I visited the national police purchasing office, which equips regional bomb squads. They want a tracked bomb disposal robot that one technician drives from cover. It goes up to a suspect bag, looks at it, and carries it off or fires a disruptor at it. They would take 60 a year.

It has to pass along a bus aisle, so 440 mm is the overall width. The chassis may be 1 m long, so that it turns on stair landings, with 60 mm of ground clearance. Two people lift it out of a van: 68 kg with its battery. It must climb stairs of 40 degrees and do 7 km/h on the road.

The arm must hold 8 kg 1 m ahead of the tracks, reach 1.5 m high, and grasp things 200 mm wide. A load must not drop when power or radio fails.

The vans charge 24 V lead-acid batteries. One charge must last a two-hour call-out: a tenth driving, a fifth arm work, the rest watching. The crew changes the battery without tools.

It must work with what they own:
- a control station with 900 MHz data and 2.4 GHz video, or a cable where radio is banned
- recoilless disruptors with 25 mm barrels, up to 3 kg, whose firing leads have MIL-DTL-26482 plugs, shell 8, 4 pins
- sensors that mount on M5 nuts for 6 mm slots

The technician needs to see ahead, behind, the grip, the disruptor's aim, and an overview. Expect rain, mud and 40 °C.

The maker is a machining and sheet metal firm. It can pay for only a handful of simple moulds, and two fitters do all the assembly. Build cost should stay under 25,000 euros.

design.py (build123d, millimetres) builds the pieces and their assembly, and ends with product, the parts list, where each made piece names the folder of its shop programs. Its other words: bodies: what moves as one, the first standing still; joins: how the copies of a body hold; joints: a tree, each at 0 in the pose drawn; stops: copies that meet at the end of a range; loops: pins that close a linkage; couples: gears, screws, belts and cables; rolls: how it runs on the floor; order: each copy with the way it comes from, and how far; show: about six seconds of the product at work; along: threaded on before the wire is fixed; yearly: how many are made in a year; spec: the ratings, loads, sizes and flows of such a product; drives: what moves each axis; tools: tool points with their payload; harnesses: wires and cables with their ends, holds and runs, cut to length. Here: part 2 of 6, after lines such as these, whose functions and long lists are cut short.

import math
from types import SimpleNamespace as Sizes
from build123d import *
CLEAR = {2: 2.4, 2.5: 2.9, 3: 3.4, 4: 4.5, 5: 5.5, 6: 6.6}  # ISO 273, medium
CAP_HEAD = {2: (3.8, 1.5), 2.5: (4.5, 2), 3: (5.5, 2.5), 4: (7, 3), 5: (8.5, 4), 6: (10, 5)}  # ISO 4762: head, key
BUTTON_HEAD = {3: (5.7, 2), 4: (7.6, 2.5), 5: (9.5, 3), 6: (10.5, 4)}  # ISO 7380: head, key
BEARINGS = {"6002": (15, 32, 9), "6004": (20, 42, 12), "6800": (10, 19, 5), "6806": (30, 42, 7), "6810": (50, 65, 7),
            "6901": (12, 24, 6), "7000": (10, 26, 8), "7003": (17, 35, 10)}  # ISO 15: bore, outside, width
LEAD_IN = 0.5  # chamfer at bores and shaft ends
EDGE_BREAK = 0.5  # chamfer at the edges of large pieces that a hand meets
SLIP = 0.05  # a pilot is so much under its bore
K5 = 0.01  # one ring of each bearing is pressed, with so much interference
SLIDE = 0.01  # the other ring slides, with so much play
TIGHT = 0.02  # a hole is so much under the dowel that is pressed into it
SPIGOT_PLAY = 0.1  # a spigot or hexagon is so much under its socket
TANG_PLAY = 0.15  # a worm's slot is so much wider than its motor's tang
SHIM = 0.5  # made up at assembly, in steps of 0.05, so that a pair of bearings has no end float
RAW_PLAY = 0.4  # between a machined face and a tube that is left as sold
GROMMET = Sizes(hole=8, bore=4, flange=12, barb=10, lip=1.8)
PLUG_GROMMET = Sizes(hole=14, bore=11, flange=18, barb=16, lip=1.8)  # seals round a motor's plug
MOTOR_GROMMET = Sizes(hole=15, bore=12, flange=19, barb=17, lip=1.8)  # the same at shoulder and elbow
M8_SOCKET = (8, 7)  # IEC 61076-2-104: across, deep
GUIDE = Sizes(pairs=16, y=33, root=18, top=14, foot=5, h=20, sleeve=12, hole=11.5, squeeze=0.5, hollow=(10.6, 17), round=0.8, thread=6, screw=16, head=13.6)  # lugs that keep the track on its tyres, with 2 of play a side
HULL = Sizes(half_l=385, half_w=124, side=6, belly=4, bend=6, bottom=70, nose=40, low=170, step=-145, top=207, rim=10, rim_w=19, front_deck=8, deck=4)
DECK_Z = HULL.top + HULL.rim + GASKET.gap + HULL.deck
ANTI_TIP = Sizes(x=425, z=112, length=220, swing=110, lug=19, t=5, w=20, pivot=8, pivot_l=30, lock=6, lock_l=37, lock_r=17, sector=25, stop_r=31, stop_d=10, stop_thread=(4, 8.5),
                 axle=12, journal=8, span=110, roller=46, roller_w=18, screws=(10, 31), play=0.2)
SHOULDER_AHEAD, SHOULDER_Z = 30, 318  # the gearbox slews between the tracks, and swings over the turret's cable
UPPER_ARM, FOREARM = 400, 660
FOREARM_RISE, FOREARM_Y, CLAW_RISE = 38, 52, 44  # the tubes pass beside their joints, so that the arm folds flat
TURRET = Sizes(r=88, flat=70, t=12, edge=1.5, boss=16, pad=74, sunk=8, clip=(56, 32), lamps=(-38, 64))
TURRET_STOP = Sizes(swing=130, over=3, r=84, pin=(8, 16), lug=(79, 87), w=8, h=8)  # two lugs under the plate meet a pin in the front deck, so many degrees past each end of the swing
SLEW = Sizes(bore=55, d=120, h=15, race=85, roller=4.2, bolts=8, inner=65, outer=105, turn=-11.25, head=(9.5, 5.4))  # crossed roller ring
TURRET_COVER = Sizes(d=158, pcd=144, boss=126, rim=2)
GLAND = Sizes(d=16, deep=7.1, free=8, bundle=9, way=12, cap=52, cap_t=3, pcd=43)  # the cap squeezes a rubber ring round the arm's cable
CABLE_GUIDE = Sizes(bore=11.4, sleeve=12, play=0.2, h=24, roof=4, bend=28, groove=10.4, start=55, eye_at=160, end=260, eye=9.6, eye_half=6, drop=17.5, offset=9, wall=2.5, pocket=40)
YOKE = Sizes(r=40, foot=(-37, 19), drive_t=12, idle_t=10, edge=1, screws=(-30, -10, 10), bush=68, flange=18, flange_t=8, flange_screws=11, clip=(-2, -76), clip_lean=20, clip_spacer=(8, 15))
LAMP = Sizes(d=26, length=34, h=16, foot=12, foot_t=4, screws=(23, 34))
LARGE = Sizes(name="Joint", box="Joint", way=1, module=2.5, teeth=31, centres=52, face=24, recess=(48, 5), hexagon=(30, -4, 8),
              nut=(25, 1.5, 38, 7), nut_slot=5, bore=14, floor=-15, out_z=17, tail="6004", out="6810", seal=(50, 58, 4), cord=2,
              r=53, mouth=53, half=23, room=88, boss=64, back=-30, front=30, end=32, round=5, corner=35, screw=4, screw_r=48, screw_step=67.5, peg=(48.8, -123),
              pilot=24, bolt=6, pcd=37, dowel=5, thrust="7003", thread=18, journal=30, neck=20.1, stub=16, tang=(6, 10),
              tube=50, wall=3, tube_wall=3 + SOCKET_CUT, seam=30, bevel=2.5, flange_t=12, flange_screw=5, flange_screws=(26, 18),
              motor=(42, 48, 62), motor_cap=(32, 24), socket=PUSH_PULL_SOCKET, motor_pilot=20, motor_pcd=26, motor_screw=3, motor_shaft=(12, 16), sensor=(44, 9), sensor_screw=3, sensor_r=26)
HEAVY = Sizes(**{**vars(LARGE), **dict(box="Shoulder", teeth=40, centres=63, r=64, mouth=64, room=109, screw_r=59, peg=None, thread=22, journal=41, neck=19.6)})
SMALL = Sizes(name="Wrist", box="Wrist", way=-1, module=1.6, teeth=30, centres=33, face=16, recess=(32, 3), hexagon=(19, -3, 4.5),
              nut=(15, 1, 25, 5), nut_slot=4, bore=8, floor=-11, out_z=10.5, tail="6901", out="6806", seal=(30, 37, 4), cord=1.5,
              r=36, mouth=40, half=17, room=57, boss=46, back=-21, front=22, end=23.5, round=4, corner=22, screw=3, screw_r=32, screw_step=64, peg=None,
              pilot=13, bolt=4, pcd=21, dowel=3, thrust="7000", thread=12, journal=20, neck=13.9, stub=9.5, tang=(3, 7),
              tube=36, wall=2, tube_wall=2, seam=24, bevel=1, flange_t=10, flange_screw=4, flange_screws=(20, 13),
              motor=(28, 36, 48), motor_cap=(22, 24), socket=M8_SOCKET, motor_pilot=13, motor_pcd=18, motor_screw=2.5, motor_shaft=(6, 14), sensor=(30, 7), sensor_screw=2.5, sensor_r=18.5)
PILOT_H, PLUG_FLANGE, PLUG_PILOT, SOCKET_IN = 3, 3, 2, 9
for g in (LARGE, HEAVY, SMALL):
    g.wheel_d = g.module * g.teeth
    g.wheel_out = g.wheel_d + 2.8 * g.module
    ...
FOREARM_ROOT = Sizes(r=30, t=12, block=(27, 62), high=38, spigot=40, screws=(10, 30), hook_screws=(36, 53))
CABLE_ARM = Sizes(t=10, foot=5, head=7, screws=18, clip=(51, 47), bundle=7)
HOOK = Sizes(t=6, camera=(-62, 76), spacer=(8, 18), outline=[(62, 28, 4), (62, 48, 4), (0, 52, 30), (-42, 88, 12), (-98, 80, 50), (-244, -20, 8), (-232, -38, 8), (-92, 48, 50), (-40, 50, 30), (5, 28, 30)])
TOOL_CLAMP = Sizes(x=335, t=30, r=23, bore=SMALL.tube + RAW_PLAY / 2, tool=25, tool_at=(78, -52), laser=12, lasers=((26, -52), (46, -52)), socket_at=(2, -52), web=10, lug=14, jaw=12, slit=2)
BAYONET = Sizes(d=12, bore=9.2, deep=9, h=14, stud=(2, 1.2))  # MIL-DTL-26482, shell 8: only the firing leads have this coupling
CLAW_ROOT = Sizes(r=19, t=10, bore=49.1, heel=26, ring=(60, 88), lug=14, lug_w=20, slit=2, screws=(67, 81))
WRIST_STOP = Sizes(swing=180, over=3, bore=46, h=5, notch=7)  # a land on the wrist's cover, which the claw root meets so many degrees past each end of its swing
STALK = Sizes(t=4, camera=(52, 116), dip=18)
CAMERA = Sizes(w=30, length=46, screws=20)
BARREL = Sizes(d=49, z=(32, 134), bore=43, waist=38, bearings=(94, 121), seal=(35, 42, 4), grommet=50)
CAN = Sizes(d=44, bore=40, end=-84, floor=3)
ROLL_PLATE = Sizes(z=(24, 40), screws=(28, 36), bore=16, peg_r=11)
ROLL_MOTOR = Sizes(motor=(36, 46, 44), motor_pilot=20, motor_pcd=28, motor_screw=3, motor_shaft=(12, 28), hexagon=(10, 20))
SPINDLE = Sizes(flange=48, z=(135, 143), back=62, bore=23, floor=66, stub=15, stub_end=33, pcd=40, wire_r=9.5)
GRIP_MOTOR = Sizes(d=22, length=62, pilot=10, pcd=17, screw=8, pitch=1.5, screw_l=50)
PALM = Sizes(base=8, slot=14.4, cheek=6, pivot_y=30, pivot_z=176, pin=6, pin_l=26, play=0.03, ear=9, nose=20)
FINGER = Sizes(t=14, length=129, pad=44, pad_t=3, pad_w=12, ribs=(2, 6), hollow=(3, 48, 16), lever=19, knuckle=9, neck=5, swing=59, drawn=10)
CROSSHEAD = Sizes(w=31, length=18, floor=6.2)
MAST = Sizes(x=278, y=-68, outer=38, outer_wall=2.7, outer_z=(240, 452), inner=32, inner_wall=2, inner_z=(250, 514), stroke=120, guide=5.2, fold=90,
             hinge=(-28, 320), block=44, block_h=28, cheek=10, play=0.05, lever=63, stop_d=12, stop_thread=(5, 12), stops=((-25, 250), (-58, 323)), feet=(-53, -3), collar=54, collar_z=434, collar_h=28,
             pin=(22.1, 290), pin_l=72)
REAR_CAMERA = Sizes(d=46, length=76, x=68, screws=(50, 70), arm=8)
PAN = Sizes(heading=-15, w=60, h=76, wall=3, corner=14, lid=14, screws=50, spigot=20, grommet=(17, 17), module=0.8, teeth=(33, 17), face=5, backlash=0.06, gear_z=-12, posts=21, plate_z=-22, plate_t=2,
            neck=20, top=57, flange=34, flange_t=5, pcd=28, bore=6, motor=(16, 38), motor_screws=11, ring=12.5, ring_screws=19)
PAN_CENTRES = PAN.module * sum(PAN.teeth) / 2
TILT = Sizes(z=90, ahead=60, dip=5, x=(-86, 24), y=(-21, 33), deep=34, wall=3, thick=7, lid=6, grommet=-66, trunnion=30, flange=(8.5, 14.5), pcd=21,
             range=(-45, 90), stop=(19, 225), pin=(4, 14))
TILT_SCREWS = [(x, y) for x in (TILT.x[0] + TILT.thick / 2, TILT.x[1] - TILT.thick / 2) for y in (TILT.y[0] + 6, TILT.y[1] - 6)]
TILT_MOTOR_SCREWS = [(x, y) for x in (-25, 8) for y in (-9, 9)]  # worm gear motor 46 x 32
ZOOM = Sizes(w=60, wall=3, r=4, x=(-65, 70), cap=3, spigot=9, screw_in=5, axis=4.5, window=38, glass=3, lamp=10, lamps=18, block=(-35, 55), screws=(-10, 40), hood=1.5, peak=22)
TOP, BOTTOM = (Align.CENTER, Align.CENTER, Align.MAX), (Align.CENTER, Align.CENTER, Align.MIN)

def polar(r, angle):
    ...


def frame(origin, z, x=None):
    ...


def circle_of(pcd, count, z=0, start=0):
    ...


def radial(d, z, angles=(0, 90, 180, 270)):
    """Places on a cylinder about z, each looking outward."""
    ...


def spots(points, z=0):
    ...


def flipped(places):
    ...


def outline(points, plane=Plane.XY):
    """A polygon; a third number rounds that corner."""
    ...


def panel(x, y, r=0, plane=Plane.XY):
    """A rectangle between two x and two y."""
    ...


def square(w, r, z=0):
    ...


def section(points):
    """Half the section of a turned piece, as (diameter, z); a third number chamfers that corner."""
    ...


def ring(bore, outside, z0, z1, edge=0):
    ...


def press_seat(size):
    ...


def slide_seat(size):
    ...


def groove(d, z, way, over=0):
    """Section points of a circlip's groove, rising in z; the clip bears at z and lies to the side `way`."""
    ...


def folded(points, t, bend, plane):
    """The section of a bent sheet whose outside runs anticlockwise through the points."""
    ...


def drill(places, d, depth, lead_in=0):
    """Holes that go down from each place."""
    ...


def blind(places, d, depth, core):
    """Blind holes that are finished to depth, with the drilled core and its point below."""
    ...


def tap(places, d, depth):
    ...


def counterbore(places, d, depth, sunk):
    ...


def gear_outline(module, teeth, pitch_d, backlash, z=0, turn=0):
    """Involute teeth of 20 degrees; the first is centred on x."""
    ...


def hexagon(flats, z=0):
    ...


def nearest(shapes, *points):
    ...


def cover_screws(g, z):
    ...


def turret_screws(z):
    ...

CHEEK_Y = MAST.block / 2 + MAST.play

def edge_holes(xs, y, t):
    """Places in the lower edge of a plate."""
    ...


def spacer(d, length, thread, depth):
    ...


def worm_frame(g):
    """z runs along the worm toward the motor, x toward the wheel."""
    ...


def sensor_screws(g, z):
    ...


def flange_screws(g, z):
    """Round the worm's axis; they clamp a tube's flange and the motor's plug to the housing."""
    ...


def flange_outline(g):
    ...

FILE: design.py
def gear_housing(g):
    worm, wall, near = worm_frame(g), g.centres + g.flange_half, g.flange_half - g.centres
    (tail_seat, tail_w), (thrust_seat, _) = slide_seat(g.tail), slide_seat(g.thrust)
    blend = polar(g.r, math.degrees(math.atan2(g.mouth, near) - math.acos(g.r / math.hypot(g.mouth, near))))
    with BuildPart() as housing:
        Cylinder(g.r, 2 * g.half)
        extrude(outline([(x, g.way * y, r) for x, y, r in ((0, -g.r, 0), (*blend, 0), (near, g.mouth, 0), (-wall, g.mouth, 0), (-wall, -g.r, g.corner))]), g.half, both=True)
        extrude(panel((-wall, wall), (-g.half, g.half), g.round, Plane.XZ), wall, both=True, mode=Mode.INTERSECT)  # the worm's barrel is rounded
        revolve(section([(0, g.back), (g.boss - SPIGOT_PLAY, g.back, LEAD_IN), (g.boss - SPIGOT_PLAY, -g.half), (0, -g.half)]))
        drill([Pos(0, 0, g.half)], g.room, g.half - g.floor, LEAD_IN)
        drill([Pos(0, 0, g.floor)], tail_seat, tail_w + SHIM, LEAD_IN)
        drill([Pos(0, 0, g.floor)], round(tail_seat) - 4, g.half)
        drill([worm * Pos(0, 0, g.mouth)], thrust_seat, g.mouth + g.journal, LEAD_IN)
        drill([worm * Pos(0, 0, -g.journal)], *press_seat(g.thrust))
        drill([worm * Pos(0, 0, -g.shim_z)], round(thrust_seat) - 6, 1.5)
        tap([worm * p for p in flange_screws(g, g.mouth)], g.flange_screw, 2 * g.flange_screw + 1)
        tap(cover_screws(g, g.half), g.screw, 2.75 * g.screw)
        tap(sensor_screws(g, g.back), g.sensor_screw, 7)
        if g.peg:
            blind(spots([polar(*g.peg)], g.half), g.dowel - TIGHT, 2 * g.dowel, g.dowel - 0.2)
    return housing.part


def o_ring_z(g):
    return g.half - 1.5 * g.cord


def cover_spigot(g):
    """Section points, rising in z, with the O-ring's groove."""
    spigot, root, z0, z1 = g.room - SLIP, g.room - 1.6 * g.cord, o_ring_z(g) - 0.7 * g.cord, o_ring_z(g) + 0.7 * g.cord
    return [(spigot, g.out_z, LEAD_IN), (spigot, z0), (root, z0), (root, z1), (spigot, z1), (spigot, g.half)]


def gear_cover(g):
    seat, wide = slide_seat(g.out)
    with BuildPart() as cover:
        revolve(section([(seat, g.out_z, LEAD_IN), *cover_spigot(g), (2 * g.r, g.half), (2 * g.r, g.front, LEAD_IN), (g.seal[1], g.front, LEAD_IN), (g.seal[1], g.out_z + wide), (seat, g.out_z + wide)]))
        counterbore(cover_screws(g, g.front), g.screw, g.front - g.half, g.screw)
    return cover.part


TURRET_SEAL_Z = LARGE.end - 1 - LARGE.seal[2]


def make_turret_cover():
    g, c = LARGE, TURRET_COVER
    seat, relief, top = SLEW.d + SLIP, SLEW.race + 2, g.end + c.rim
    with BuildPart() as cover:  # it carries the slewing ring, and is piloted and screwed into the front deck
        revolve(section([(g.collar + 1, g.out_z, LEAD_IN), *cover_spigot(g), (c.d, g.half, LEAD_IN), (c.d, g.front, LEAD_IN), (c.boss, g.front), (c.boss, top, LEAD_IN), (seat, top, LEAD_IN), (seat, g.end),
                         (relief, g.end), (relief, g.end - 1), (g.seal[1], g.end - 1, LEAD_IN), (g.seal[1], TURRET_SEAL_Z), (g.collar + 1, TURRET_SEAL_Z)]))
        counterbore(cover_screws(g, g.end), g.screw, g.end - g.half, g.end - g.front + g.screw)
        drill(spots([polar(*g.peg)], g.end), g.dowel + 0.1, g.end - g.half)
        drill(circle_of(SLEW.outer, SLEW.bolts, g.end, SLEW.turn), 5, g.end - g.half)
        drill(turret_screws(g.front), 6, g.front - g.half)
    return cover.part


def dowel_places(g, z):
    return circle_of(g.pcd, 3, z, 30)


def output_shaft(g):
    tail, out, thread, (flats, z0, z1) = BEARINGS[g.tail][0] + K5, BEARINGS[g.out][0] + K5, g.nut[0], g.hexagon
    with BuildPart() as shaft:
        extrude(hexagon(flats - SPIGOT_PLAY, z0), z1 - z0)
        Hole(tail / 2)
        revolve(section([(g.bore, g.tail_end, 0.8), (tail, g.tail_end, LEAD_IN), (tail, g.floor), (thread, g.floor, 0.7 * g.nut[1]), (thread, z1), (g.collar - SPIGOT_PLAY, z1, 0.3),
                         (g.collar - SPIGOT_PLAY, g.out_z), (out, g.out_z), (out, g.end, LEAD_IN), (g.pilot - SLIP, g.end), (g.pilot - SLIP, g.end + PILOT_H, LEAD_IN), (g.bore, g.end + PILOT_H, 0.8)]))
        tap(circle_of(g.pcd, 6, g.end), g.bolt, 2 * g.bolt)
        blind(dowel_places(g, g.end), g.dowel - TIGHT, 2 * g.dowel, g.dowel - 0.2)
    return shaft.part


def worm_gap(g, d):
    """The width of the worm's groove at a diameter."""
    return g.lead / 2 + g.backlash + (d - g.worm_d) * math.tan(math.radians(20))


def wheel_gap(g, z):
    """The gap between two of a wheel's teeth in the plane z, as a hob of the worm's form sweeps it out."""
    hob = g.worm_d + 2.5 * g.module
    root = g.centres - math.sqrt(hob ** 2 / 4 - z ** 2) + 0.05

    def flank(r, side):
        swept = []
        for turn in range(-120, 121):
            x, y = polar(r, turn / 4)
            d = 2 * math.hypot(g.centres - x, z)
            if d <= hob:
                thread = side * (g.lead + g.backlash - worm_gap(g, d)) / 2 + g.lead * math.atan2(z, g.centres - x) / math.tau
                swept.append(side * (turn / 4 + math.degrees(2 * (thread - y) / g.wheel_d)))
        return polar(r, side * max(swept))

    left, right = ([flank(root + share * (g.wheel_out / 2 + 0.3 - root), side) for share in (0, 0.2, 0.45, 0.72, 1)] for side in (1, -1))
    with BuildSketch(Plane.XY.offset(z)) as gap:
        with BuildLine():
            Spline(*right)
            Line(right[-1], left[-1])
            Spline(*left[::-1])
            Line(left[0], right[0])
        make_face()
    return gap.sketch


def make_worm_wheel(g):
    half = g.face / 2
    with BuildPart(mode=Mode.PRIVATE) as gap:
        loft([wheel_gap(g, k * (half + 0.1) / 3) for k in range(-3, 4)])
    with BuildPart() as wheel:
        Cylinder(g.wheel_out / 2, g.face)
        Torus(g.centres, g.worm_d / 2 - g.module, mode=Mode.SUBTRACT)  # the throat
        with PolarLocations(0, g.teeth, 180 + 180 / g.teeth):
            add(gap.part, mode=Mode.SUBTRACT)
        drill([Pos(0, 0, half)], g.collar, half - g.hexagon[2], 0.3)
        drill([Pos(0, 0, g.hub_z)], *g.recess)
        extrude(hexagon(g.hexagon[0]), half, both=True, mode=Mode.SUBTRACT)
    return wheel.part


def worm_blank(g):
    d, _, wide = BEARINGS[g.thrust]
    return section([(0, -g.journal - wide), (d - SLIDE, -g.journal - wide, LEAD_IN), (d - SLIDE, -g.journal), (g.neck, -g.journal), (g.neck, -g.thread), (g.worm_tip, -g.thread, g.module), (g.worm_tip, g.thread, g.module),
                    (g.neck, g.thread), (g.neck, g.journal), (d + K5, g.journal), (d + K5, g.journal + wide), (g.stub, g.journal + wide + 1), (g.stub, g.worm_end, LEAD_IN), (0, g.worm_end)])


def worm(g):
    root, top = g.worm_root, g.worm_tip + 0.4
    with BuildPart(mode=Mode.PRIVATE) as turn:
        sweep(section([(root, -worm_gap(g, root) / 2), (top, -worm_gap(g, top) / 2), (top, worm_gap(g, top) / 2), (root, worm_gap(g, root) / 2)]),
              path=Edge.make_helix(g.lead, g.lead, g.worm_d / 2), is_frenet=True)
    with BuildPart() as screw:
        revolve(worm_blank(g).rotate(Axis.Z, 40))
        for k in range(-4, 4):
            add(turn.part.moved(Pos(0, 0, k * g.lead)), mode=Mode.SUBTRACT)
        with Locations((0, 0, g.worm_end)):  # for the motor's tang
            Box(g.tang[0] + TANG_PLAY, g.stub, g.tang[1], align=TOP, mode=Mode.SUBTRACT)
    return screw.part


MOTOR_GRIP = 6  # metal under the heads of a gearmotor's screws


def motor_plug(g):
    seat, pilot, bore = BEARINGS[g.thrust][1], g.spigot_d, g.stub + 1
    nose, face = g.shim_z + SHIM - g.mouth, PLUG_FLANGE + PLUG_PILOT
    with BuildPart() as plug:  # carries the motor, centres the tube and shuts the worm's bearings in; z = 0 lies on the housing
        extrude(flange_outline(g), PLUG_FLANGE)
        Hole(seat / 2 - 1)
        revolve(section([(seat - 6, nose), (seat - SLIP, nose, LEAD_IN), (seat - SLIP, 0), (pilot, 0), (pilot, face, LEAD_IN),
                         (g.motor_pilot, face, 0.3), (g.motor_pilot, face - 2.5), (bore, face - 2.5), (bore, nose + 1), (seat - 6, nose + 1)]))
        counterbore(flipped(circle_of(g.motor_pcd, 4, nose, 45)), g.motor_screw, face - nose, face - nose - MOTOR_GRIP)
        drill(flange_screws(g, PLUG_FLANGE), CLEAR[g.flange_screw], PLUG_FLANGE)
    return plug.part


def tube_flange(g):
    socket, bore = g.tube - 2 * g.wall, g.tube - 2 * g.tube_wall
    with BuildPart() as flange:  # its neck is butt welded to the tube on a mandrel, far from face, socket and screws; the bead is dressed flush
        extrude(flange_outline(g), g.flange_t)
        Cylinder(g.tube / 2 + 1, g.flange_t, align=BOTTOM)
        revolve(section([(0, 0), (g.tube, 0), (g.tube, g.seam, g.bevel), (0, g.seam)]))
        Hole(bore / 2)
        drill([Rot(180, 0, 0)], socket, PLUG_PILOT + 1, LEAD_IN)
        drill(flange_screws(g, g.flange_t), CLEAR[g.flange_screw], g.flange_t)
    return flange.part


def make_shoulder_housing():
    return gear_housing(HEAVY)


def make_shoulder_cover():
    return gear_cover(HEAVY)


def make_shoulder_worm():
    return worm(HEAVY)


def make_joint_housing():
    return gear_housing(LARGE)


def make_joint_cover():
    return gear_cover(LARGE)


def make_joint_shaft():
    return output_shaft(LARGE)


def make_joint_worm():
    return worm(LARGE)


def make_joint_motor_plug():
    return motor_plug(LARGE)


def make_wrist_housing():
    return gear_housing(SMALL)


def claw_root_flanks(turn=0):
    """The two edges of the claw root's arm, each from the hub outward."""
    c = CLAW_ROOT
    return [[tuple(Vector(*p).rotate(Axis.Z, turn))[:2] for p in flank] for flank in ((polar(c.r, -96), (c.ring[0], -c.heel)), (polar(c.r, 72), (c.ring[0], 0)))]


def make_wrist_cover():
    g, s = SMALL, WRIST_STOP
    first, last, top = claw_root_flanks(-s.over)[0], claw_root_flanks(s.swing + s.over)[1], g.front + s.h
    with BuildPart() as cover:
        revolve(ring(s.bore, 2 * (g.r - LEAD_IN), g.front, top))
        extrude(outline([*first, (0, -2 * g.r), *last[::-1]]), top, mode=Mode.INTERSECT)
        with BuildSketch():  # the ways to two screws
            with Locations(*[Rot(0, 0, -k * g.screw_step) * Pos(g.r, 0) for k in (1, 2)]):
                SlotCenterToCenter(2 * (g.r - g.screw_r), s.notch)
        extrude(amount=top, mode=Mode.SUBTRACT)
        add(gear_cover(g))
    return cover.part


def make_wrist_shaft():
    return output_shaft(SMALL)


def make_wrist_worm():
    return worm(SMALL)


def make_wrist_motor_plug():
    return motor_plug(SMALL)


# ---------------------------------------------------------------- arm

def output_face(g, t):
    """Pilot, cable way, bolt holes and dowel holes of what sits on a gearbox's shaft at z = 0."""
    drill([Rot(180, 0, 0)], g.pilot, t, LEAD_IN)
    drill([Pos(0, 0, t)], g.pilot, t, LEAD_IN)
    drill(circle_of(g.pcd, 6, t), CLEAR[g.bolt], t)
    drill(dowel_places(g, t), g.dowel + 0.1, t)


TURRET_TOP = TURRET.boss + TURRET.t
TURRET_Z = HULL.low + LARGE.end - LARGE.front
YOKE_H = SHOULDER_Z - TURRET_Z - TURRET_TOP
IDLE_CHEEK_Y = LARGE.half + 1
DRIVE_FEET, IDLE_FEET = ([(x - SHOULDER_AHEAD, y) for x in YOKE.screws] for y in (-LARGE.end - YOKE.drive_t / 2, IDLE_CHEEK_Y + YOKE.idle_t + YOKE.flange_screws))
LAMP_FEET = [(TURRET.lamps[0], side * TURRET.lamps[1]) for side in (-1, 1)]
LAMP_SCREWS = [(x + back, y) for x, y in LAMP_FEET for back in LAMP.screws]


def slewing_screws(z):
    """The inner ring's two holes under the cheeks stay empty: they lie on the axis of the arm's moment."""
    return [place for place in circle_of(SLEW.inner, SLEW.bolts, z) if round(place.position.X)]


def make_turret_plate():
    t, top, stop = TURRET, TURRET_TOP, TURRET_STOP
    with BuildPart() as plate:
        with BuildSketch(Plane.XY.offset(t.boss)) as disc:
            Circle(t.r)
            split(bisect_by=Plane.YZ.offset(-t.flat))
            fillet(disc.vertices().group_by(Axis.X)[0], 10)
        extrude(amount=t.t)
        chamfer(plate.edges().group_by(Axis.Z)[-1], t.edge)
        revolve(section([(0, 0), (SLEW.bore - SLIP, 0, LEAD_IN), (SLEW.bore - SLIP, SLEW.h), (t.pad, SLEW.h), (t.pad, t.boss), (0, t.boss)]))
        lug = panel(stop.lug, (stop.pin[0] / 2, stop.pin[0] / 2 + stop.w), 1, Plane.XY.offset(t.boss))
        mirror(extrude(lug.rotate(Axis.Z, stop.swing + stop.over), -stop.h), Plane.XZ)
        drill([Rot(180, 0, 0)], LARGE.pilot, SLEW.h, LEAD_IN)
        drill([Pos(0, 0, top)], GLAND.way, top)
        drill([Pos(0, 0, top)], GLAND.d, GLAND.deep, LEAD_IN)
        drill(dowel_places(LARGE, top), LARGE.dowel + 0.1, top)
        counterbore(circle_of(LARGE.pcd, 6, top), LARGE.bolt, top, t.sunk)
        counterbore(slewing_screws(top), 5, top - SLEW.h, 5.5)
        counterbore(flipped(spots(DRIVE_FEET, t.boss)), 6, t.t, 6.5)
        drill(spots(IDLE_FEET, top), 6, t.t)
        drill(spots([t.clip, *LAMP_SCREWS], top), 4, t.t)
        tap(circle_of(GLAND.pcd, 3, top, 90), 3, 8)
    return plate.part


def make_gland_cap():
    with BuildPart() as cap:
        revolve(ring(GLAND.way, GLAND.cap, 0, GLAND.cap_t))
        drill(circle_of(GLAND.pcd, 3, GLAND.cap_t, 90), CLEAR[3], GLAND.cap_t)
    return cap.part


GUIDE_BEND = Pos(*polar(-CABLE_GUIDE.bend, CABLE_GUIDE.start))
GUIDE_EYE = GUIDE_BEND * Rot(0, 0, CABLE_GUIDE.eye_at) * frame((CABLE_GUIDE.bend, 0, -CABLE_GUIDE.drop), (0, 1, 0))


def make_cable_guide():
    g, d, inside = CABLE_GUIDE, LARGE.bore - CABLE_GUIDE.play, 2 * CABLE_GUIDE.bend - CABLE_GUIDE.groove
    with BuildPart() as guide:  # a drum on the turret's shaft: the cable comes down its sleeve, bends through groove and eye, and winds on its rim
        with Locations(GUIDE_BEND * Pos(*polar(-g.offset, g.end))):
            Cylinder(inside / 2 + g.offset + g.play, g.h, align=TOP)
        revolve(ring(inside, inside + 2 * (g.groove + g.wall), -g.h, 0).moved(GUIDE_BEND * Rot(0, 0, g.start)), Axis(GUIDE_BEND), g.eye_at + g.eye_half - g.start)
        for start, end, outside in ((g.start, g.eye_at - g.eye_half, inside + 2 * g.groove), (g.eye_at + g.eye_half, g.end, 2 * inside)):
            revolve(ring(inside, outside, -g.h, -g.roof).moved(GUIDE_BEND * Rot(0, 0, start)), Axis(GUIDE_BEND), end - start, mode=Mode.SUBTRACT)
        revolve(section([(0, 0), (d, 0), (d, g.sleeve, 0.3), (0, g.sleeve)]))
        Hole(g.bore / 2)
        drill([GUIDE_EYE * Pos(0, 0, g.eye / 2)], g.eye, g.eye)
        drill([GUIDE_BEND * Pos(0, 0, -g.roof)], g.pocket, g.h)
    return guide.part


def yoke_outline():
    with BuildSketch() as side:
        Circle(YOKE.r)
        Polygon((YOKE.foot[0], -YOKE_H), (YOKE.foot[1], -YOKE_H), polar(YOKE.r, -11), polar(YOKE.r, 182), align=None)
    return side.sketch


def make_drive_cheek():
    with BuildPart() as cheek:
        extrude(yoke_outline(), YOKE.drive_t)
        chamfer(cheek.edges().group_by(Axis.Z)[-1], YOKE.edge)
        output_face(LARGE, YOKE.drive_t)
        tap(edge_holes(YOKE.screws, -YOKE_H, YOKE.drive_t), 6, 16)
    return cheek.part


def make_idle_cheek():
    y, sole = YOKE, YOKE.flange_t - YOKE_H
    with BuildPart() as cheek:
        extrude(yoke_outline().moved(Pos(0, 0, -y.flange)), y.flange + y.idle_t)
        extrude(panel((-2 * y.r, 2 * y.r), (sole, 2 * y.r)), -y.flange, mode=Mode.SUBTRACT)
        drill([Pos(0, 0, y.idle_t)], y.bush, y.idle_t, LEAD_IN)
        drill([Pos(*y.clip, y.idle_t)], 4, y.idle_t)
        drill([frame((x, sole, -y.flange_screws), (0, 1, 0)) for x in y.screws], CLEAR[6], y.flange_t)
    return cheek.part


def make_cheek_bush():
    bore, seat, flange, top = LARGE.boss + 0.2, YOKE.bush + 0.08, YOKE.bush + 4, YOKE.idle_t + 0.8
    with BuildPart() as bush:  # its flange is shut in between cheek and gearbox
        revolve(section([(bore, 0), (seat, 0, LEAD_IN), (seat, YOKE.idle_t), (flange, YOKE.idle_t), (flange, top), (bore, top, LEAD_IN)]))
    return bush.part


MOTOR_PLUGS = [radial(LARGE.tube, z, (0,))[0] for z in (HEAVY.socket_z, UPPER_ARM - LARGE.socket_z)]
WRIST_PLUG = radial(SMALL.tube, FOREARM - SMALL.socket_z, (0,))


def make_upper_arm_tube():
    g = LARGE
    with BuildPart() as tube:
        revolve(ring(g.tube - 2 * g.tube_wall, g.tube, HEAVY.tube_z + g.seam, UPPER_ARM - g.tube_z - g.seam))
        drill(MOTOR_PLUGS, MOTOR_GROMMET.hole, 2 * g.wall)
    return tube.part


def cable_arm_screws(out=0):
    return [frame((LARGE.flange_half + out, side * CABLE_ARM.screws / 2, LARGE.flange_t / 2), (1, 0, 0)) for side in (-1, 1)]


def make_upper_arm_flange():
    with BuildPart() as flange:
        add(tube_flange(LARGE))
        tap(cable_arm_screws(), 3, 6)
    return flange.part


ELBOW_CLIP = frame((CABLE_ARM.clip[0], -CABLE_ARM.clip[1], LARGE.flange_t / 2), (1, 0, 0), (0, 1, 0))


def make_cable_arm():
    a, x0, (x1, y) = CABLE_ARM, LARGE.flange_half, CABLE_ARM.clip
    with BuildPart() as arm:  # on the elbow's flange; it holds the cable in the forearm's plane
        extrude(outline([(x0, 14), (x0 + a.foot, 14, 2), (x0 + a.foot, -16, 6), (x1, 9 - y, 6), (x1, -6 - y, 2), (x1 - a.head, -6 - y, 2), (x1 - a.head, 7 - y, 6), (x0, -18, 6)], Plane.XY.offset(LARGE.flange_t / 2)), a.t / 2, both=True)
        drill(cable_arm_screws(a.foot), CLEAR[3], a.foot)
        drill([ELBOW_CLIP], 4, a.head)
    return arm.part


def make_forearm_flange():
    return tube_flange(SMALL)


def root_screws(d):
    return [p for z in FOREARM_ROOT.screws for p in radial(d, FOREARM_ROOT.block[1] + z, (0, 180))]


def make_forearm_tube():
    g = SMALL
    with BuildPart() as tube:
        revolve(ring(g.tube - 2 * g.wall, g.tube, FOREARM_ROOT.block[1], FOREARM - g.tube_z - g.seam))
        drill(root_screws(g.tube) + radial(g.tube, TOOL_CLAMP.x, (270,)), 5.2, 2 * g.wall)
        drill(WRIST_PLUG, PLUG_GROMMET.hole, 3 * g.wall)
    return tube.part


FOREARM_AXIS = frame((0, FOREARM_RISE, FOREARM_Y - LARGE.end), (1, 0, 0), (0, 1, 0))
CLAW_AXIS = frame((0, -CLAW_RISE, FOREARM_Y - SMALL.end), (1, 0, 0), (0, -1, 0))
HOOK_SCREWS = [(x, FOREARM_RISE) for x in FOREARM_ROOT.hook_screws]


def make_forearm_root():
    f, spigot = FOREARM_ROOT, SMALL.tube - 2 * SMALL.wall - RAW_PLAY
    low, high = FOREARM_RISE - SMALL.tube / 2, FOREARM_RISE + SMALL.tube / 2
    with BuildPart() as root:
        Cylinder(f.r, f.t, align=BOTTOM)
        extrude(outline([polar(f.r, -50), (f.block[1], low - 6), (f.block[1], high), (12, high, 20), polar(f.r, 136)]), f.t)
        extrude(panel(f.block, (low, high)), f.high)
        revolve(section([(0, f.block[1]), (spigot, f.block[1]), (spigot, f.block[1] + f.spigot, 1), (0, f.block[1] + f.spigot)]).moved(FOREARM_AXIS), Axis(FOREARM_AXIS))
        drill([FOREARM_AXIS * Pos(0, 0, f.block[1] + f.spigot)], 14, f.spigot)
        drill([FOREARM_AXIS * p for p in root_screws(spigot)], 5, spigot / 2)
        output_face(LARGE, f.t)
        tap(spots(HOOK_SCREWS, f.high), 5, 12)
    return root.part


def camera_screws(z):
    return spots([(way * CAMERA.screws / 2, 0) for way in (-1, 1)], z)


def make_elbow_hook():
    with BuildPart() as hook:  # carries the aiming camera and keeps the tether off the arm
        extrude(outline(HOOK.outline), HOOK.t)
        chamfer(hook.edges().filter_by(Plane.XY), EDGE_BREAK)
        drill(spots(HOOK_SCREWS, HOOK.t), CLEAR[5], HOOK.t)
        drill([Pos(*HOOK.camera) * p for p in camera_screws(HOOK.t)], CLEAR[3], HOOK.t)
    return hook.part


TOOL_CLAMP_SCREW = frame((10, TOOL_CLAMP.r + TOOL_CLAMP.lug / 2 - 1, TOOL_CLAMP.t / 2), (1, 0, 0))
TOOL_CLAMP_SIDE = TOOL_CLAMP.tool_at[0] + 28
LASER_SCREWS = [frame((x, y - TOOL_CLAMP.web - 1, TOOL_CLAMP.t / 2), (0, -1, 0)) for x, y in (*TOOL_CLAMP.lasers, TOOL_CLAMP.socket_at)]
TOOL_SCREW = frame((TOOL_CLAMP_SIDE - 7, TOOL_CLAMP.tool_at[1] - TOOL_CLAMP.jaw, TOOL_CLAMP.t / 2), (0, -1, 0))
TOOL_KEY = frame((-TOOL_CLAMP.r, 0, TOOL_CLAMP.t / 2), (-1, 0, 0))


def make_tool_clamp():
    c, top, side, (x, y) = TOOL_CLAMP, TOOL_CLAMP.r + TOOL_CLAMP.lug, TOOL_CLAMP_SIDE, TOOL_CLAMP.tool_at
    eye = [(x - 17, c.web + 1, 6), (x - 7, 18, 10), (x + 6, 18, 10), (x + 14, c.jaw, 6), (side, c.jaw, 2)]
    with BuildPart() as clamp:  # slit at both bores; a set screw keys it in the forearm's wall
        extrude(outline([(-c.r, 12, 10), (-c.r, -12, 10), (-c.web, -c.r - 2, 6), (-c.web, y - c.web - 1, 8), *[(u, y - v, r) for u, v, r in eye], *[(u, y + v, r) for u, v, r in eye[::-1]],
                         (c.web, y + c.web + 1, 6), (c.web, -c.r - 2, 6), (c.r, -12, 10), (c.r, 12, 10), (10, c.r - 1, 6), (10, top, 2), (-10, top, 2), (-10, c.r - 1, 6)]), c.t)
        drill([Pos(0, 0, c.t)], c.bore, c.t, LEAD_IN)
        drill([Pos(x, y, c.t)], c.tool, c.t, LEAD_IN)
        drill(spots(c.lasers, c.t), c.laser + 0.1, c.t)
        drill(spots([c.socket_at], c.t), BAYONET.d + 0.1, c.t)
        extrude(panel((-c.slit / 2, c.slit / 2), (0, top)), c.t, mode=Mode.SUBTRACT)
        extrude(panel((x, side), (y - c.slit / 2, y + c.slit / 2)), c.t, mode=Mode.SUBTRACT)
        drill([TOOL_CLAMP_SCREW], CLEAR[5], 10)
        drill([TOOL_CLAMP_SCREW], 5, 20)
        drill(LASER_SCREWS, 3, 8)
        drill([TOOL_SCREW], CLEAR[6], c.jaw)
        drill([TOOL_SCREW], 6, 2 * c.jaw)
        drill([TOOL_KEY], 5, 8)
    return clamp.part


RING_R = CLAW_AXIS.position.Z
RING_SCREWS = [(x, -CLAW_RISE - RING_R - CLAW_ROOT.lug / 2 - 1) for x in CLAW_ROOT.screws]


def make_claw_root():
    c, top = CLAW_ROOT, -CLAW_RISE - RING_R - CLAW_ROOT.lug
    end, lug_z, (heel, back) = Plane.YZ.offset(c.ring[0]), RING_R + CLAW_ROOT.lug_w / 2, claw_root_flanks()
    with BuildPart() as root:
        Cylinder(c.r, c.t, align=BOTTOM)
        extrude(outline([*heel, *back[::-1]]), c.t)
        with BuildSketch(end) as collar:
            with Locations((-CLAW_RISE, RING_R)):
                Circle(RING_R)
                Rectangle(RING_R + c.lug, c.lug_w, align=(Align.MAX, Align.CENTER))
            Polygon((-CLAW_RISE, 0), (0, 0), (0, c.t), (polar(RING_R, 31)[0] - CLAW_RISE, polar(RING_R, 31)[1] + RING_R), align=None)
            fillet(nearest(collar.vertices(), (top + c.lug, lug_z), (top + c.lug, lug_z - c.lug_w)), 5.5)
        extrude(amount=c.ring[1] - c.ring[0])
        drill([CLAW_AXIS * Pos(0, 0, c.ring[1])], c.bore, c.ring[1] - c.ring[0], LEAD_IN)
        extrude(panel((top, -CLAW_RISE), (RING_R - c.slit / 2, RING_R + c.slit / 2), 0, end), c.ring[1] - c.ring[0], mode=Mode.SUBTRACT)
        drill(spots(RING_SCREWS, lug_z), CLEAR[4], c.lug_w / 2)
        drill(spots(RING_SCREWS, lug_z), 4, c.lug_w)
        output_face(SMALL, c.t)
    return root.part


CLAW_CAMERA = Pos(STALK.camera[0], -CLAW_RISE - STALK.camera[1]) * Rot(0, 0, STALK.dip)


def make_camera_stalk():
    (x0, x1), foot = CLAW_ROOT.ring, RING_SCREWS[0][1] + 5
    head = [tuple((CLAW_CAMERA * Pos(x, y)).position)[:2] for x, y in ((12, 16), (18, -9), (-18, -9), (-14, 12))]
    with BuildPart() as stalk:
        extrude(outline([(x0, foot, 3), (x1, foot, 3), (x1, foot - 10, 8), *[(*p, 5) for p in head], (x0, foot - 16, 8)]), STALK.t)
        drill(spots(RING_SCREWS, STALK.t), CLEAR[4], STALK.t)
        drill([CLAW_CAMERA * p for p in camera_screws(STALK.t)], CLEAR[3], STALK.t)
    return stalk.part


# ---------------------------------------------------------------- claw

def make_claw_barrel():
    b, (z0, z1), (seat, wide) = BARREL, BARREL.z, press_seat("6806")
    with BuildPart() as barrel:
        revolve(section([(b.bore, z0, LEAD_IN), (b.d, z0, 1), (b.d, z1, 1), (seat, z1, LEAD_IN), (seat, b.bearings[1]), (b.waist, b.bearings[1]), (b.waist, b.bearings[0] + wide),
                         (seat, b.bearings[0] + wide), (seat, b.bearings[0]), (b.bore, b.bearings[0] - 1)]))
        drill(radial(b.d, ROLL_PLATE.screws[1]), 3.2, 5)
        drill(radial(b.d, b.grommet, (270,)), GROMMET.hole, 5)
    return barrel.part


def make_motor_can():
    c, mouth = CAN, BARREL.z[0]
    with BuildPart() as can:
        revolve(section([(PLUG_GROMMET.hole, c.end), (c.d, c.end, 2), (c.d, mouth), (c.bore, mouth, LEAD_IN), (c.bore, c.end + c.floor), (PLUG_GROMMET.hole, c.end + c.floor)]))
        drill(radial(c.d, ROLL_PLATE.screws[0]), 3.2, 5)
    return can.part


def make_roll_plate():
    p, m, (z0, z1) = ROLL_PLATE, ROLL_MOTOR, ROLL_PLATE.z
    with BuildPart() as plate:
        revolve(section([(m.motor_pilot, z0, 0.3), (CAN.bore - SPIGOT_PLAY, z0, LEAD_IN), (CAN.bore - SPIGOT_PLAY, BARREL.z[0]), (BARREL.bore - SLIP, BARREL.z[0]), (BARREL.bore - SLIP, z1, LEAD_IN),
                         (p.bore, z1), (p.bore, z0 + 2.5), (m.motor_pilot, z0 + 2.5)]))
        counterbore(circle_of(m.motor_pcd, 4, z1, 45), m.motor_screw, z1 - z0, z1 - z0 - MOTOR_GRIP)
        tap(radial(CAN.bore, p.screws[0]), 3, 7)
        tap(radial(BARREL.bore, p.screws[1]), 3, 6)
        drill([Pos(p.peg_r, 0, z1)], 3.2, 2)  # the slip ring's peg
    return plate.part


def make_claw_spindle():
    s, (d, _, wide) = SPINDLE, BEARINGS["6806"]
    shoulder = BARREL.bearings[1] + wide
    with BuildPart() as spindle:
        revolve(section([(0, s.stub_end), (s.stub, s.stub_end, LEAD_IN), (s.stub, s.back), (d - 0.2, s.back, 1), (d - 0.2, BARREL.bearings[0] - 4), (d - SLIDE, BARREL.bearings[0] - 3),
                         *groove(d, BARREL.bearings[0], -1, -SLIDE), (d - SLIDE, shoulder), (d + 3, shoulder), (d + 3, shoulder + 1),
                         (BARREL.seal[0], shoulder + 1, LEAD_IN), (BARREL.seal[0], s.z[0]), (s.flange, s.z[0]), (s.flange, s.z[1], LEAD_IN), (s.bore, s.z[1], LEAD_IN), (s.bore, s.floor), (0, s.floor)]))
        drill(circle_of(s.pcd, 4, s.z[1]), 4, s.z[1] - s.z[0])
        drill([Pos(s.wire_r, 0, s.floor)], 3.4, s.floor - s.back)
        extrude(hexagon(ROLL_MOTOR.hexagon[0], s.stub_end), s.floor - s.stub_end, mode=Mode.SUBTRACT)  # for the roll motor's shaft
    return spindle.part


def knuckle(opened):
    """Where a finger's lever ends, from its pivot."""
    return polar(FINGER.lever, 180 + FINGER.swing / 2 - opened)


GRIP_STOP = frame((0, 0, round(PALM.pivot_z + knuckle(FINGER.swing)[1] + (CROSSHEAD.length + PALM.pin) / 2, 1)), (1, 0, 0))
FINGER_PIVOTS = [frame((0, side * PALM.pivot_y, PALM.pivot_z), (side, 0, 0), (0, side, 0)) for side in (-1, 1)]
PALM_HALF = PALM.slot / 2 + PALM.cheek


def make_palm():
    p, z0, wide = PALM, SPINDLE.z[1], PALM.pivot_y + PALM.ear
    floor, top = z0 + p.base, p.pivot_z + p.ear
    with BuildPart() as palm:
        with BuildSketch(Plane.XY.offset(z0)) as base:
            Circle(SPINDLE.flange / 2 + 0.5)
            Rectangle(2 * PALM_HALF, 2 * wide)
            fillet(nearest(base.vertices(), *[(x * PALM_HALF, y * 20) for x in (-1, 1) for y in (-1, 1)]), 6)
        extrude(amount=p.base)
        extrude(outline([(-wide, floor), (wide, floor), (wide, top, p.ear), (10, top + p.nose, 10), (-10, top + p.nose, 10), (-wide, top, p.ear)], Plane.YZ), PALM_HALF, both=True)
        with Locations((0, 0, floor)):
            Box(p.slot, 2 * wide, top, align=BOTTOM, mode=Mode.SUBTRACT)
        drill([place * Pos(0, 0, PALM_HALF) for place in FINGER_PIVOTS], p.pin + p.play, 2 * PALM_HALF)
        drill([GRIP_STOP * Pos(0, 0, PALM_HALF)], p.pin - TIGHT, 2 * PALM_HALF)
        drill(circle_of(SPINDLE.pcd, 4, floor), CLEAR[4], p.base)
        drill(circle_of(GRIP_MOTOR.pcd, 2, floor, 90), CLEAR[3], p.base)
        drill([Pos(0, 0, floor)], GRIP_MOTOR.pilot, p.base)
    return palm.part


JAW = FINGER.pad_t - PALM.pivot_y  # the jaw's face, from its pivot, with the claw shut
HOLLOW = [(JAW, FINGER.length - FINGER.pad - 2), FINGER.hollow, polar(PALM.ear, 150)]

def make_finger():
    f, heel = FINGER, FINGER.length - FINGER.pad
    lever = 180 + f.swing / 2
    with BuildPart() as finger:
        with BuildSketch() as side:
            Circle(PALM.ear)
            add(outline([polar(PALM.ear, -12), (20, 52, 30), (JAW + 14, heel + 8, 20), (JAW + 6, f.length, 3), (JAW, f.length), *HOLLOW]))
            with Locations(Rot(0, 0, lever)):  # the lever's knuckle lies in the crosshead
                Polygon((0, -PALM.ear + 1), (f.lever - 6, -f.neck / 2), (f.lever, -f.neck / 2), (f.lever, f.neck / 2), (f.lever - 6, f.neck / 2), (0, PALM.ear - 1), align=None)
                with Locations((f.lever, 0)):
                    Circle(f.knuckle / 2)
        extrude(amount=f.t / 2, both=True)
        drill([Pos(0, 0, f.t / 2)], PALM.pin - TIGHT, f.t)
        drill(spots([(5, 20), (8, 35), (9, 51), (-3, 68)], f.t / 2), 7, f.t)
    return finger.part


def ribs(start, toward, count):
    """Grooves across a pad, whose back runs from one point toward the other with the rubber on its left."""
    way, (d, pitch) = (toward - start).normalized(), FINGER.ribs
    face = start + way.rotate(Axis.Z, 90) * FINGER.pad_t + (0, 0, FINGER.pad_w / 2)
    drill([Pos(face + way * (4 + k * pitch)) for k in range(count)], d, FINGER.pad_w)


def make_finger_pad():
    f = FINGER
    with BuildPart() as pad:
        extrude(panel((JAW - f.pad_t, JAW), (f.length - f.pad, f.length)), f.pad_w / 2, both=True)
        ribs(Vector(JAW, f.length - f.pad), Vector(JAW, f.length), 7)
    return pad.part


def make_finger_liner():
    f, (heel, middle, root) = FINGER, (Vector(*p[:2]) for p in HOLLOW)
    start, end = heel + (middle - heel) * 0.05, root + (middle - root) * 0.2
    with BuildPart() as liner:  # in the finger's hollow, which closes round pipes
        extrude(folded([(p.X, p.Y) for p in (end, middle, start)], f.pad_t, f.hollow[2] - f.pad_t, Plane.XY), f.pad_w / 2, both=True)
        ribs(end, middle, 5)
        ribs(middle + (heel - middle) * 0.1, heel, 6)
    return liner.part


def make_crosshead():
    c, half = CROSSHEAD, FINGER.knuckle / 2 + 0.05
    with BuildPart() as nut:
        Box(FINGER.t + 0.2, c.w, c.length)
        for side in (-1, 1):
            extrude(outline([(side * c.w, -half), (side * c.w, half), (side * c.floor, half, 3.5), (side * c.floor, -half, 3.5)], Plane.YZ), FINGER.t, both=True, mode=Mode.SUBTRACT)
        Hole(GRIP_MOTOR.screw / 2)
    return nut.part


# ---------------------------------------------------------------- mast and camera head

def mast_cheek(hinge_hole):
    m, top = MAST, MAST.hinge[1] - DECK_Z + 16
    with BuildPart() as cheek:
        extrude(outline([(m.feet[0] - 9, 0), (m.feet[1] + 17, 0), (m.feet[1] + 17, 30, 20), (m.pin[0] + 16, m.pin[1] - DECK_Z + 2, 12), (m.hinge[0] + 18, top, 12), (m.stops[1][0] - 10, top, 8), (m.stops[1][0] - 10, top - 26, 10), (m.feet[0] + 6, 52, 25), (m.feet[0] - 9, 22, 10)]), m.cheek)
        drill([Pos(m.hinge[0], m.hinge[1] - DECK_Z, m.cheek)], hinge_hole, m.cheek)
        drill(spots([(x, z - DECK_Z) for x, z in m.stops], m.cheek), CLEAR[5], m.cheek)
        drill([Pos(m.pin[0], m.pin[1] - DECK_Z, m.cheek)], ANTI_TIP.lock + 0.1, m.cheek)  # a lock pin behind the tube keeps the mast upright
        tap(edge_holes(m.feet, 0, m.cheek), 5, 14)
    return cheek.part


def make_mast_cheek():
    return mast_cheek(8.2)


def make_tapped_mast_cheek():
    return mast_cheek(8)


def make_mast_stop():
    return spacer(MAST.stop_d, 2 * CHEEK_Y, *MAST.stop_thread)


def make_mast_hinge():
    m = MAST
    with BuildPart() as block:
        Cylinder(m.block / 2, m.block_h)
        extrude(outline([(0, -m.block / 2), (0, m.block / 2), (m.hinge[0] - 12, m.block / 2, 2), (m.hinge[0] - 12, -m.block / 2, 2)]), m.block_h / 2, both=True)
        drill([Pos(0, 0, m.block_h / 2)], m.outer + RAW_PLAY, m.block_h, LEAD_IN)
        drill([frame((m.hinge[0], m.block / 2, 0), (0, 1, 0))], 8.2, m.block)
    return block.part


def make_outer_mast():
    with BuildPart() as tube:
        revolve(ring(MAST.outer - 2 * MAST.outer_wall, MAST.outer, *MAST.outer_z))
        drill(radial(MAST.outer, MAST.collar_z, (180, 270)), CLEAR[5], 5)
    return tube.part


def make_inner_mast():
    m, (foot, top) = MAST, (z - MAST.collar_z for z in MAST.inner_z)
    with BuildPart() as tube:
        revolve(ring(m.inner - 2 * m.inner_wall, m.inner, foot, top))
        with BuildSketch(Plane(radial(m.inner, -m.stroke / 2, (180,))[0])):  # the guide screw runs here
            SlotCenterToCenter(m.stroke, m.guide)
        extrude(amount=-5, mode=Mode.SUBTRACT)
        drill(radial(m.inner, top - PAN.spigot / 2, (0, 180)), CLEAR[4], 5)
    return tube.part


def rear_camera_screws():
    return [frame((x, REAR_CAMERA.arm / 2, 0), (0, 1, 0)) for x in REAR_CAMERA.screws]


def make_mast_collar():
    m, c = MAST, REAR_CAMERA
    with BuildPart() as collar:
        with BuildSketch() as plan:
            Circle(m.collar / 2)
            Rectangle(c.screws[1] + 8, c.arm, align=(Align.MIN, Align.CENTER))
            fillet(nearest(plan.vertices(), (m.collar / 2, c.arm / 2), (m.collar / 2, -c.arm / 2)), 5.5)
        extrude(amount=m.collar_h / 2, both=True)
        drill([Pos(0, 0, m.collar_h / 2)], m.outer + RAW_PLAY, m.collar_h, LEAD_IN)
        drill(radial(m.collar, 0, (180, 270)), 5, 10)
        drill(rear_camera_screws(), CLEAR[4], c.arm)
    return collar.part


PAN_SCREWS = [(x * PAN.screws / 2, y * PAN.screws / 2) for x in (-1, 1) for y in (-1, 1)]
PAN_DRIVE = Rot(0, 0, 225)  # the pan motor stands in a corner of the box


def make_pan_box():
    p, spigot = PAN, MAST.inner - 2 * MAST.inner_wall - RAW_PLAY
    with BuildPart() as box:
        extrude(square(p.w, 5), -p.h)
        revolve(section([(0, -p.h - p.spigot), (spigot, -p.h - p.spigot, 1), (spigot, -p.h), (0, -p.h)]))
        extrude(square(p.w - 2 * p.wall, p.corner), p.wall - p.h, mode=Mode.SUBTRACT)
        tap(spots(PAN_SCREWS), 3, 7)
        drill(spots([p.grommet], p.wall - p.h), GROMMET.hole, p.wall)
        tap(radial(spigot, -p.h - p.spigot / 2, (0, 180)), 4, 9.5)
    return box.part


def make_pan_lid():
    p, (seat, wide) = PAN, press_seat("6901")
    with BuildPart() as lid:
        extrude(square(p.w, 5), p.lid)
        chamfer(lid.edges().group_by(Axis.Z)[-1], 1)
        drill([Pos(0, 0, p.lid), Rot(180, 0, 0)], seat, wide, LEAD_IN)
        drill([Pos(0, 0, p.lid)], seat - 4, p.lid)
        counterbore(spots(PAN_SCREWS, p.lid), 3, p.lid, 4)
        tap(flipped([PAN_DRIVE * place for place in circle_of(2 * p.posts, 2, 0, 90)]), 3, 7)
    return lid.part


def make_pan_spindle():
    p, d = PAN, BEARINGS["6901"][0]
    with BuildPart() as spindle:
        revolve(section([(p.bore, p.gear_z - 1), (d - TIGHT, p.gear_z - 1, LEAD_IN), (d - TIGHT, 0), (d - SLIDE, LEAD_IN), (d - SLIDE, p.lid), (d + 3, p.lid), (d + 3, p.lid + 1), (p.neck, p.lid + 1), (p.neck, p.top - p.flange_t),
                         (p.flange, p.top - p.flange_t), (p.flange, p.top), (p.bore, p.top)]))
        drill(circle_of(p.pcd, 4, p.top, 45), CLEAR[3], p.flange_t)
    return spindle.part


PAN_GEAR_SCREW, PAN_PINION_SCREW = radial(20, PAN.gear_z + 8, (180,)), radial(11, PAN.gear_z - 3, (0,))


def make_pan_gear():
    p, d = PAN, BEARINGS["6901"][0]
    with BuildPart() as gear:
        extrude(gear_outline(p.module, p.teeth[0], p.module * p.teeth[0], p.backlash, p.gear_z), p.face)
        revolve(section([(0, p.gear_z + p.face), (20, p.gear_z + p.face), (20, -1), (d + 3, -1), (d + 3, 0), (0, 0)]))
        Hole(d / 2)
        drill(PAN_GEAR_SCREW, 3, 6)
    return gear.part


def make_pan_pinion():
    p = PAN
    with BuildPart() as pinion:
        extrude(gear_outline(p.module, p.teeth[1], p.module * p.teeth[1], p.backlash, p.gear_z - 0.5), p.face + 1)
        revolve(ring(0, 11, p.gear_z - 5.5, p.gear_z - 0.5))
        Hole(1.5)
        drill(PAN_PINION_SCREW, 2.5, 5.5)
    return pinion.part


def pan_motor_screws(z):
    return [Pos(PAN_CENTRES, 0) * place for place in circle_of(PAN.motor_screws, 2, z, 90)]


def make_pan_motor_plate():
    p, t = PAN, PAN.plate_t
    with BuildPart() as plate:
        extrude(outline([(-11, -12, 4), (-3, -p.posts - 5, 3), (5, -p.posts - 5, 3), (PAN_CENTRES + 8, -7, 4), (PAN_CENTRES + 8, 7, 4), (5, p.posts + 5, 3), (-3, p.posts + 5, 3), (-11, 12, 4)]), t)
        drill([Pos(0, 0, t)], p.ring + 0.2, t)
        drill([Pos(PAN_CENTRES, 0, t)], 6.2, t)
        drill(pan_motor_screws(t), CLEAR[2], t)
        drill(circle_of(p.ring_screws, 2, t, 90), 2, t)
        drill(circle_of(2 * p.posts, 2, t, 90), CLEAR[3], t)
    return plate.part


TILT_FOOT = frame((-TILT.ahead, TILT.y[1], -TILT.deep / 2), (0, 1, 0), (1, 0, 0))
TILT_GROMMET = frame((TILT.grommet, TILT.y[0], -TILT.deep / 2), (0, -1, 0))
STOP_LEAD = 2 * math.degrees(math.asin((CAP_HEAD[3][0] + TILT.pin[0]) / 4 / TILT.stop[0]))
TILT_PINS = [polar(TILT.stop[0], -TILT.stop[1] - end - way * STOP_LEAD) for end, way in zip(TILT.range, (-1, 1))]  # a screw head on the camera meets them


def make_tilt_case():
    t = TILT
    with BuildPart() as case:
        extrude(panel(t.x, t.y, 4), -t.deep)
        extrude(panel((t.x[0] + t.thick, t.x[1] - t.thick), (t.y[0] + t.wall, t.y[1] - t.thick), 5.5), t.wall - t.deep, mode=Mode.SUBTRACT)
        tap(spots(TILT_SCREWS), 3, 7)
        drill([TILT_FOOT * place for place in circle_of(PAN.pcd, 4, 0, 45)], 3, t.thick)
        drill([TILT_FOOT], GROMMET.hole, t.thick)
        drill([TILT_GROMMET], GROMMET.hole, t.wall)
    return case.part


def make_tilt_lid():
    t, (seat, wide) = TILT, press_seat("6800")
    with BuildPart() as lid:
        extrude(panel(t.x, t.y, 4), t.lid)
        drill([Pos(0, 0, t.lid)], seat, wide, 0.3)
        drill([Pos(0, 0, t.lid)], seat - 4, t.lid)
        drill(spots(TILT_SCREWS + TILT_MOTOR_SCREWS, t.lid), 3.2, t.lid)
        drill(spots(TILT_PINS, t.lid), t.pin[0] - TIGHT, t.lid)
    return lid.part


TRUNNION_SCREW = radial(TILT.trunnion, sum(TILT.flange) / 2, (0,))


def make_trunnion():
    t, (d, _, wide) = TILT, BEARINGS["6800"]
    with BuildPart() as trunnion:
        revolve(section([(6, t.lid - wide), (d - SLIDE, t.lid - wide, LEAD_IN), (d - SLIDE, t.lid), (d + 2.5, t.lid), (d + 2.5, t.flange[0]), (t.trunnion, t.flange[0], LEAD_IN), (t.trunnion, t.flange[1]), (6, t.flange[1])]))
        counterbore(flipped(circle_of(t.pcd, 3, t.flange[0], 60)), 3, t.flange[1], 3)
        drill(TRUNNION_SCREW, 3, t.trunnion / 2)
        drill(TRUNNION_SCREW, CLEAR[3], 5)
    return trunnion.part


CAP_SCREWS = [frame((x, 0, side * ZOOM.w / 2), (0, 0, side)) for x in (ZOOM.x[0] + ZOOM.screw_in, ZOOM.x[1] - ZOOM.screw_in) for side in (-1, 1)]


def hood_screws(y):
    return [frame((x, y, 0), (0, 1, 0), (-1, 0, 0)) for x in ZOOM.screws]


def make_camera_case():
    c, half, end = ZOOM, ZOOM.w / 2, Plane.YZ.offset(ZOOM.x[0])
    with BuildPart() as case:
        with BuildSketch(end):
            RectangleRounded(c.w, c.w, c.r)
            RectangleRounded(c.w - 2 * c.wall, c.w - 2 * c.wall, c.r - c.wall, mode=Mode.SUBTRACT)
        extrude(amount=c.x[1] - c.x[0])
        drill(CAP_SCREWS, CLEAR[3], c.wall)
        drill(hood_screws(half), CLEAR[4], c.wall)
        drill([*circle_of(TILT.pcd, 3, half, 60), Pos(*polar(*TILT.stop), half)], 3, c.wall)
    return case.part


def camera_cap():
    c, inside = ZOOM, ZOOM.w - 2 * ZOOM.wall - RAW_PLAY
    with BuildPart() as cap:
        extrude(square(c.w, c.r), c.cap)
        extrude(square(inside, 3), -c.spigot)
        tap(radial(inside, -c.screw_in, (0, 180)), 3, 6)
    return cap.part


HEAD_LAMPS = [(side * ZOOM.lamps, -ZOOM.lamps) for side in (-1, 1)]


def make_camera_front():
    c = ZOOM
    with BuildPart() as cap:
        add(camera_cap())
        drill([Pos(0, c.axis, c.cap)], c.window + 0.2, c.glass)
        drill([Pos(0, c.axis, c.cap)], c.window - 4, c.cap + c.spigot)
        drill(spots(HEAD_LAMPS, c.cap), c.lamp, c.cap + c.spigot)
    return cap.part


def make_camera_back():
    with BuildPart() as cap:
        add(camera_cap())
        drill([Pos()], 34, ZOOM.spigot)
        Hole(M8_SOCKET[0] / 2)
    return cap.part


HOOD_HALF, HOOD_SKIRT = ZOOM.w / 2 + ZOOM.hood, 9


def make_sun_hood():
    c, wide = ZOOM, HOOD_HALF + 0.3
    with BuildPart() as hood:
        extrude(folded([(wide, HOOD_HALF - HOOD_SKIRT), (wide, HOOD_HALF), (-wide, HOOD_HALF), (-wide, HOOD_HALF - HOOD_SKIRT)], c.hood, c.hood, Plane.ZY.offset(-c.x[1] - c.peak)), c.x[1] + c.peak - c.x[0])
        drill(hood_screws(HOOD_HALF), CLEAR[4], c.hood)
    return hood.part


# ---------------------------------------------------------------- bought parts

def make_cap_screw(d, length):
    head, key = CAP_HEAD[d]
    with BuildPart() as screw:
        revolve(section([(0, -length), (d, -length, 0.1 * d), (d, 0), (head, 0), (head, d, 0.1 * d), (0, d)]))
        extrude(hexagon(key, d), -0.55 * d, mode=Mode.SUBTRACT)
    return screw.part


def make_button_screw(d, length):
    (head, key), high = BUTTON_HEAD[d], 0.55 * d
    with BuildPart() as screw:
        revolve(section([(0, -length), (d, -length, 0.1 * d), (d, 0), (head, 0), (head, 0.2 * high), (0.8 * head, 0.65 * high), (0.5 * head, high), (0, high)]))
        extrude(hexagon(key, high), -0.6 * high, mode=Mode.SUBTRACT)
    return screw.part


def make_track_screw():
    d = GUIDE.thread
    with BuildPart() as screw:
        add(make_button_screw(d, GUIDE.screw))
        revolve(ring(d, GUIDE.head, 0, 1.2))
    return screw.part


def make_countersunk_screw(d, length):
    with BuildPart() as screw:
        revolve(section([(0, -length), (d, -length, 0.1 * d), (d, -0.62 * d), (2.24 * d, 0), (0, 0)]))
        extrude(hexagon(BUTTON_HEAD[d][1]), -0.45 * d, mode=Mode.SUBTRACT)
    return screw.part


def make_set_screw(d, length):
    with BuildPart() as screw:
        revolve(section([(0, -length), (d, -length, 0.2 * d), (d, 0), (0, 0)]))
        extrude(hexagon(d / 2), -0.5 * d, mode=Mode.SUBTRACT)
    return screw.part


def round_part(*points):
    with BuildPart() as part:
        revolve(section(list(points)))
    return part.part


def make_sleeve(bore, outside, length, edge=0):
    with BuildPart() as sleeve:
        revolve(ring(bore, outside, 0, length, edge))
    return sleeve.part


def make_dowel(d, length):
    return make_sleeve(0, d, length, 0.1 * d)


def race(size, play=0):
    """Section points where a bearing's rings part; its balls are a ridge on the inner ring, simplified. In an angular contact bearing that ring thrusts toward -z."""
    bore, outside, wide = BEARINGS[size]
    shares = ((0.32, 0), (0.64, 1)) if size.startswith("7") else ((0.32, 0), (0.32, 0.35), (0.46, 0.5), (0.32, 0.65), (0.32, 1))
    return [(bore + out * (outside - bore) + play, along * wide) for out, along in shares]


def make_inner_ring(size):
    bore, _, wide = BEARINGS[size]
    return round_part((bore, 0, 0.3), *race(size), (bore, wide, 0.3))


def make_outer_ring(size):
    _, outside, wide = BEARINGS[size]
    return round_part((outside, 0, 0.3), *race(size, 0.1), (outside, wide, 0.3))


def make_shim(size):
    return make_sleeve(BEARINGS[size][1] - 5, BEARINGS[size][1] - 0.1, SHIM)


def roller_track(d):
    return [(d, 0), (d, SLEW.h / 2 - SLEW.roller), (d + 2 * SLEW.roller, SLEW.h / 2), (d, SLEW.h / 2 + SLEW.roller), (d, SLEW.h)]


def make_slewing_inner_ring():
    s = SLEW
    with BuildPart() as inner:  # the row of rollers is a ridge on it
        revolve(section([(s.bore, 0, LEAD_IN), *roller_track(s.race - 0.05), (s.bore, s.h, LEAD_IN)]))
        drill(circle_of(s.inner, s.bolts, s.h), 5, s.h)
    return inner.part


def make_slewing_outer_ring():
    s = SLEW
    with BuildPart() as outer:
        revolve(section([(s.d, 0, LEAD_IN), *roller_track(s.race + 0.05), (s.d, s.h, LEAD_IN)]))
        drill(circle_of(s.outer, s.bolts, s.h, s.turn), CLEAR[5], s.h)
        drill(circle_of(s.outer, s.bolts, s.h, s.turn), *s.head)
    return outer.part


def make_shaft_seal(bore, outside, wide):
    return round_part((bore + 1, 0), (outside, 0), (outside, wide), (bore + 1, wide), (bore, 0.6 * wide), (bore, 0.4 * wide))


def make_o_ring(g):
    with BuildPart() as o_ring:
        Torus(g.room / 2 - 0.4 * g.cord, g.cord / 2)  # stretched into its groove
    return o_ring.part
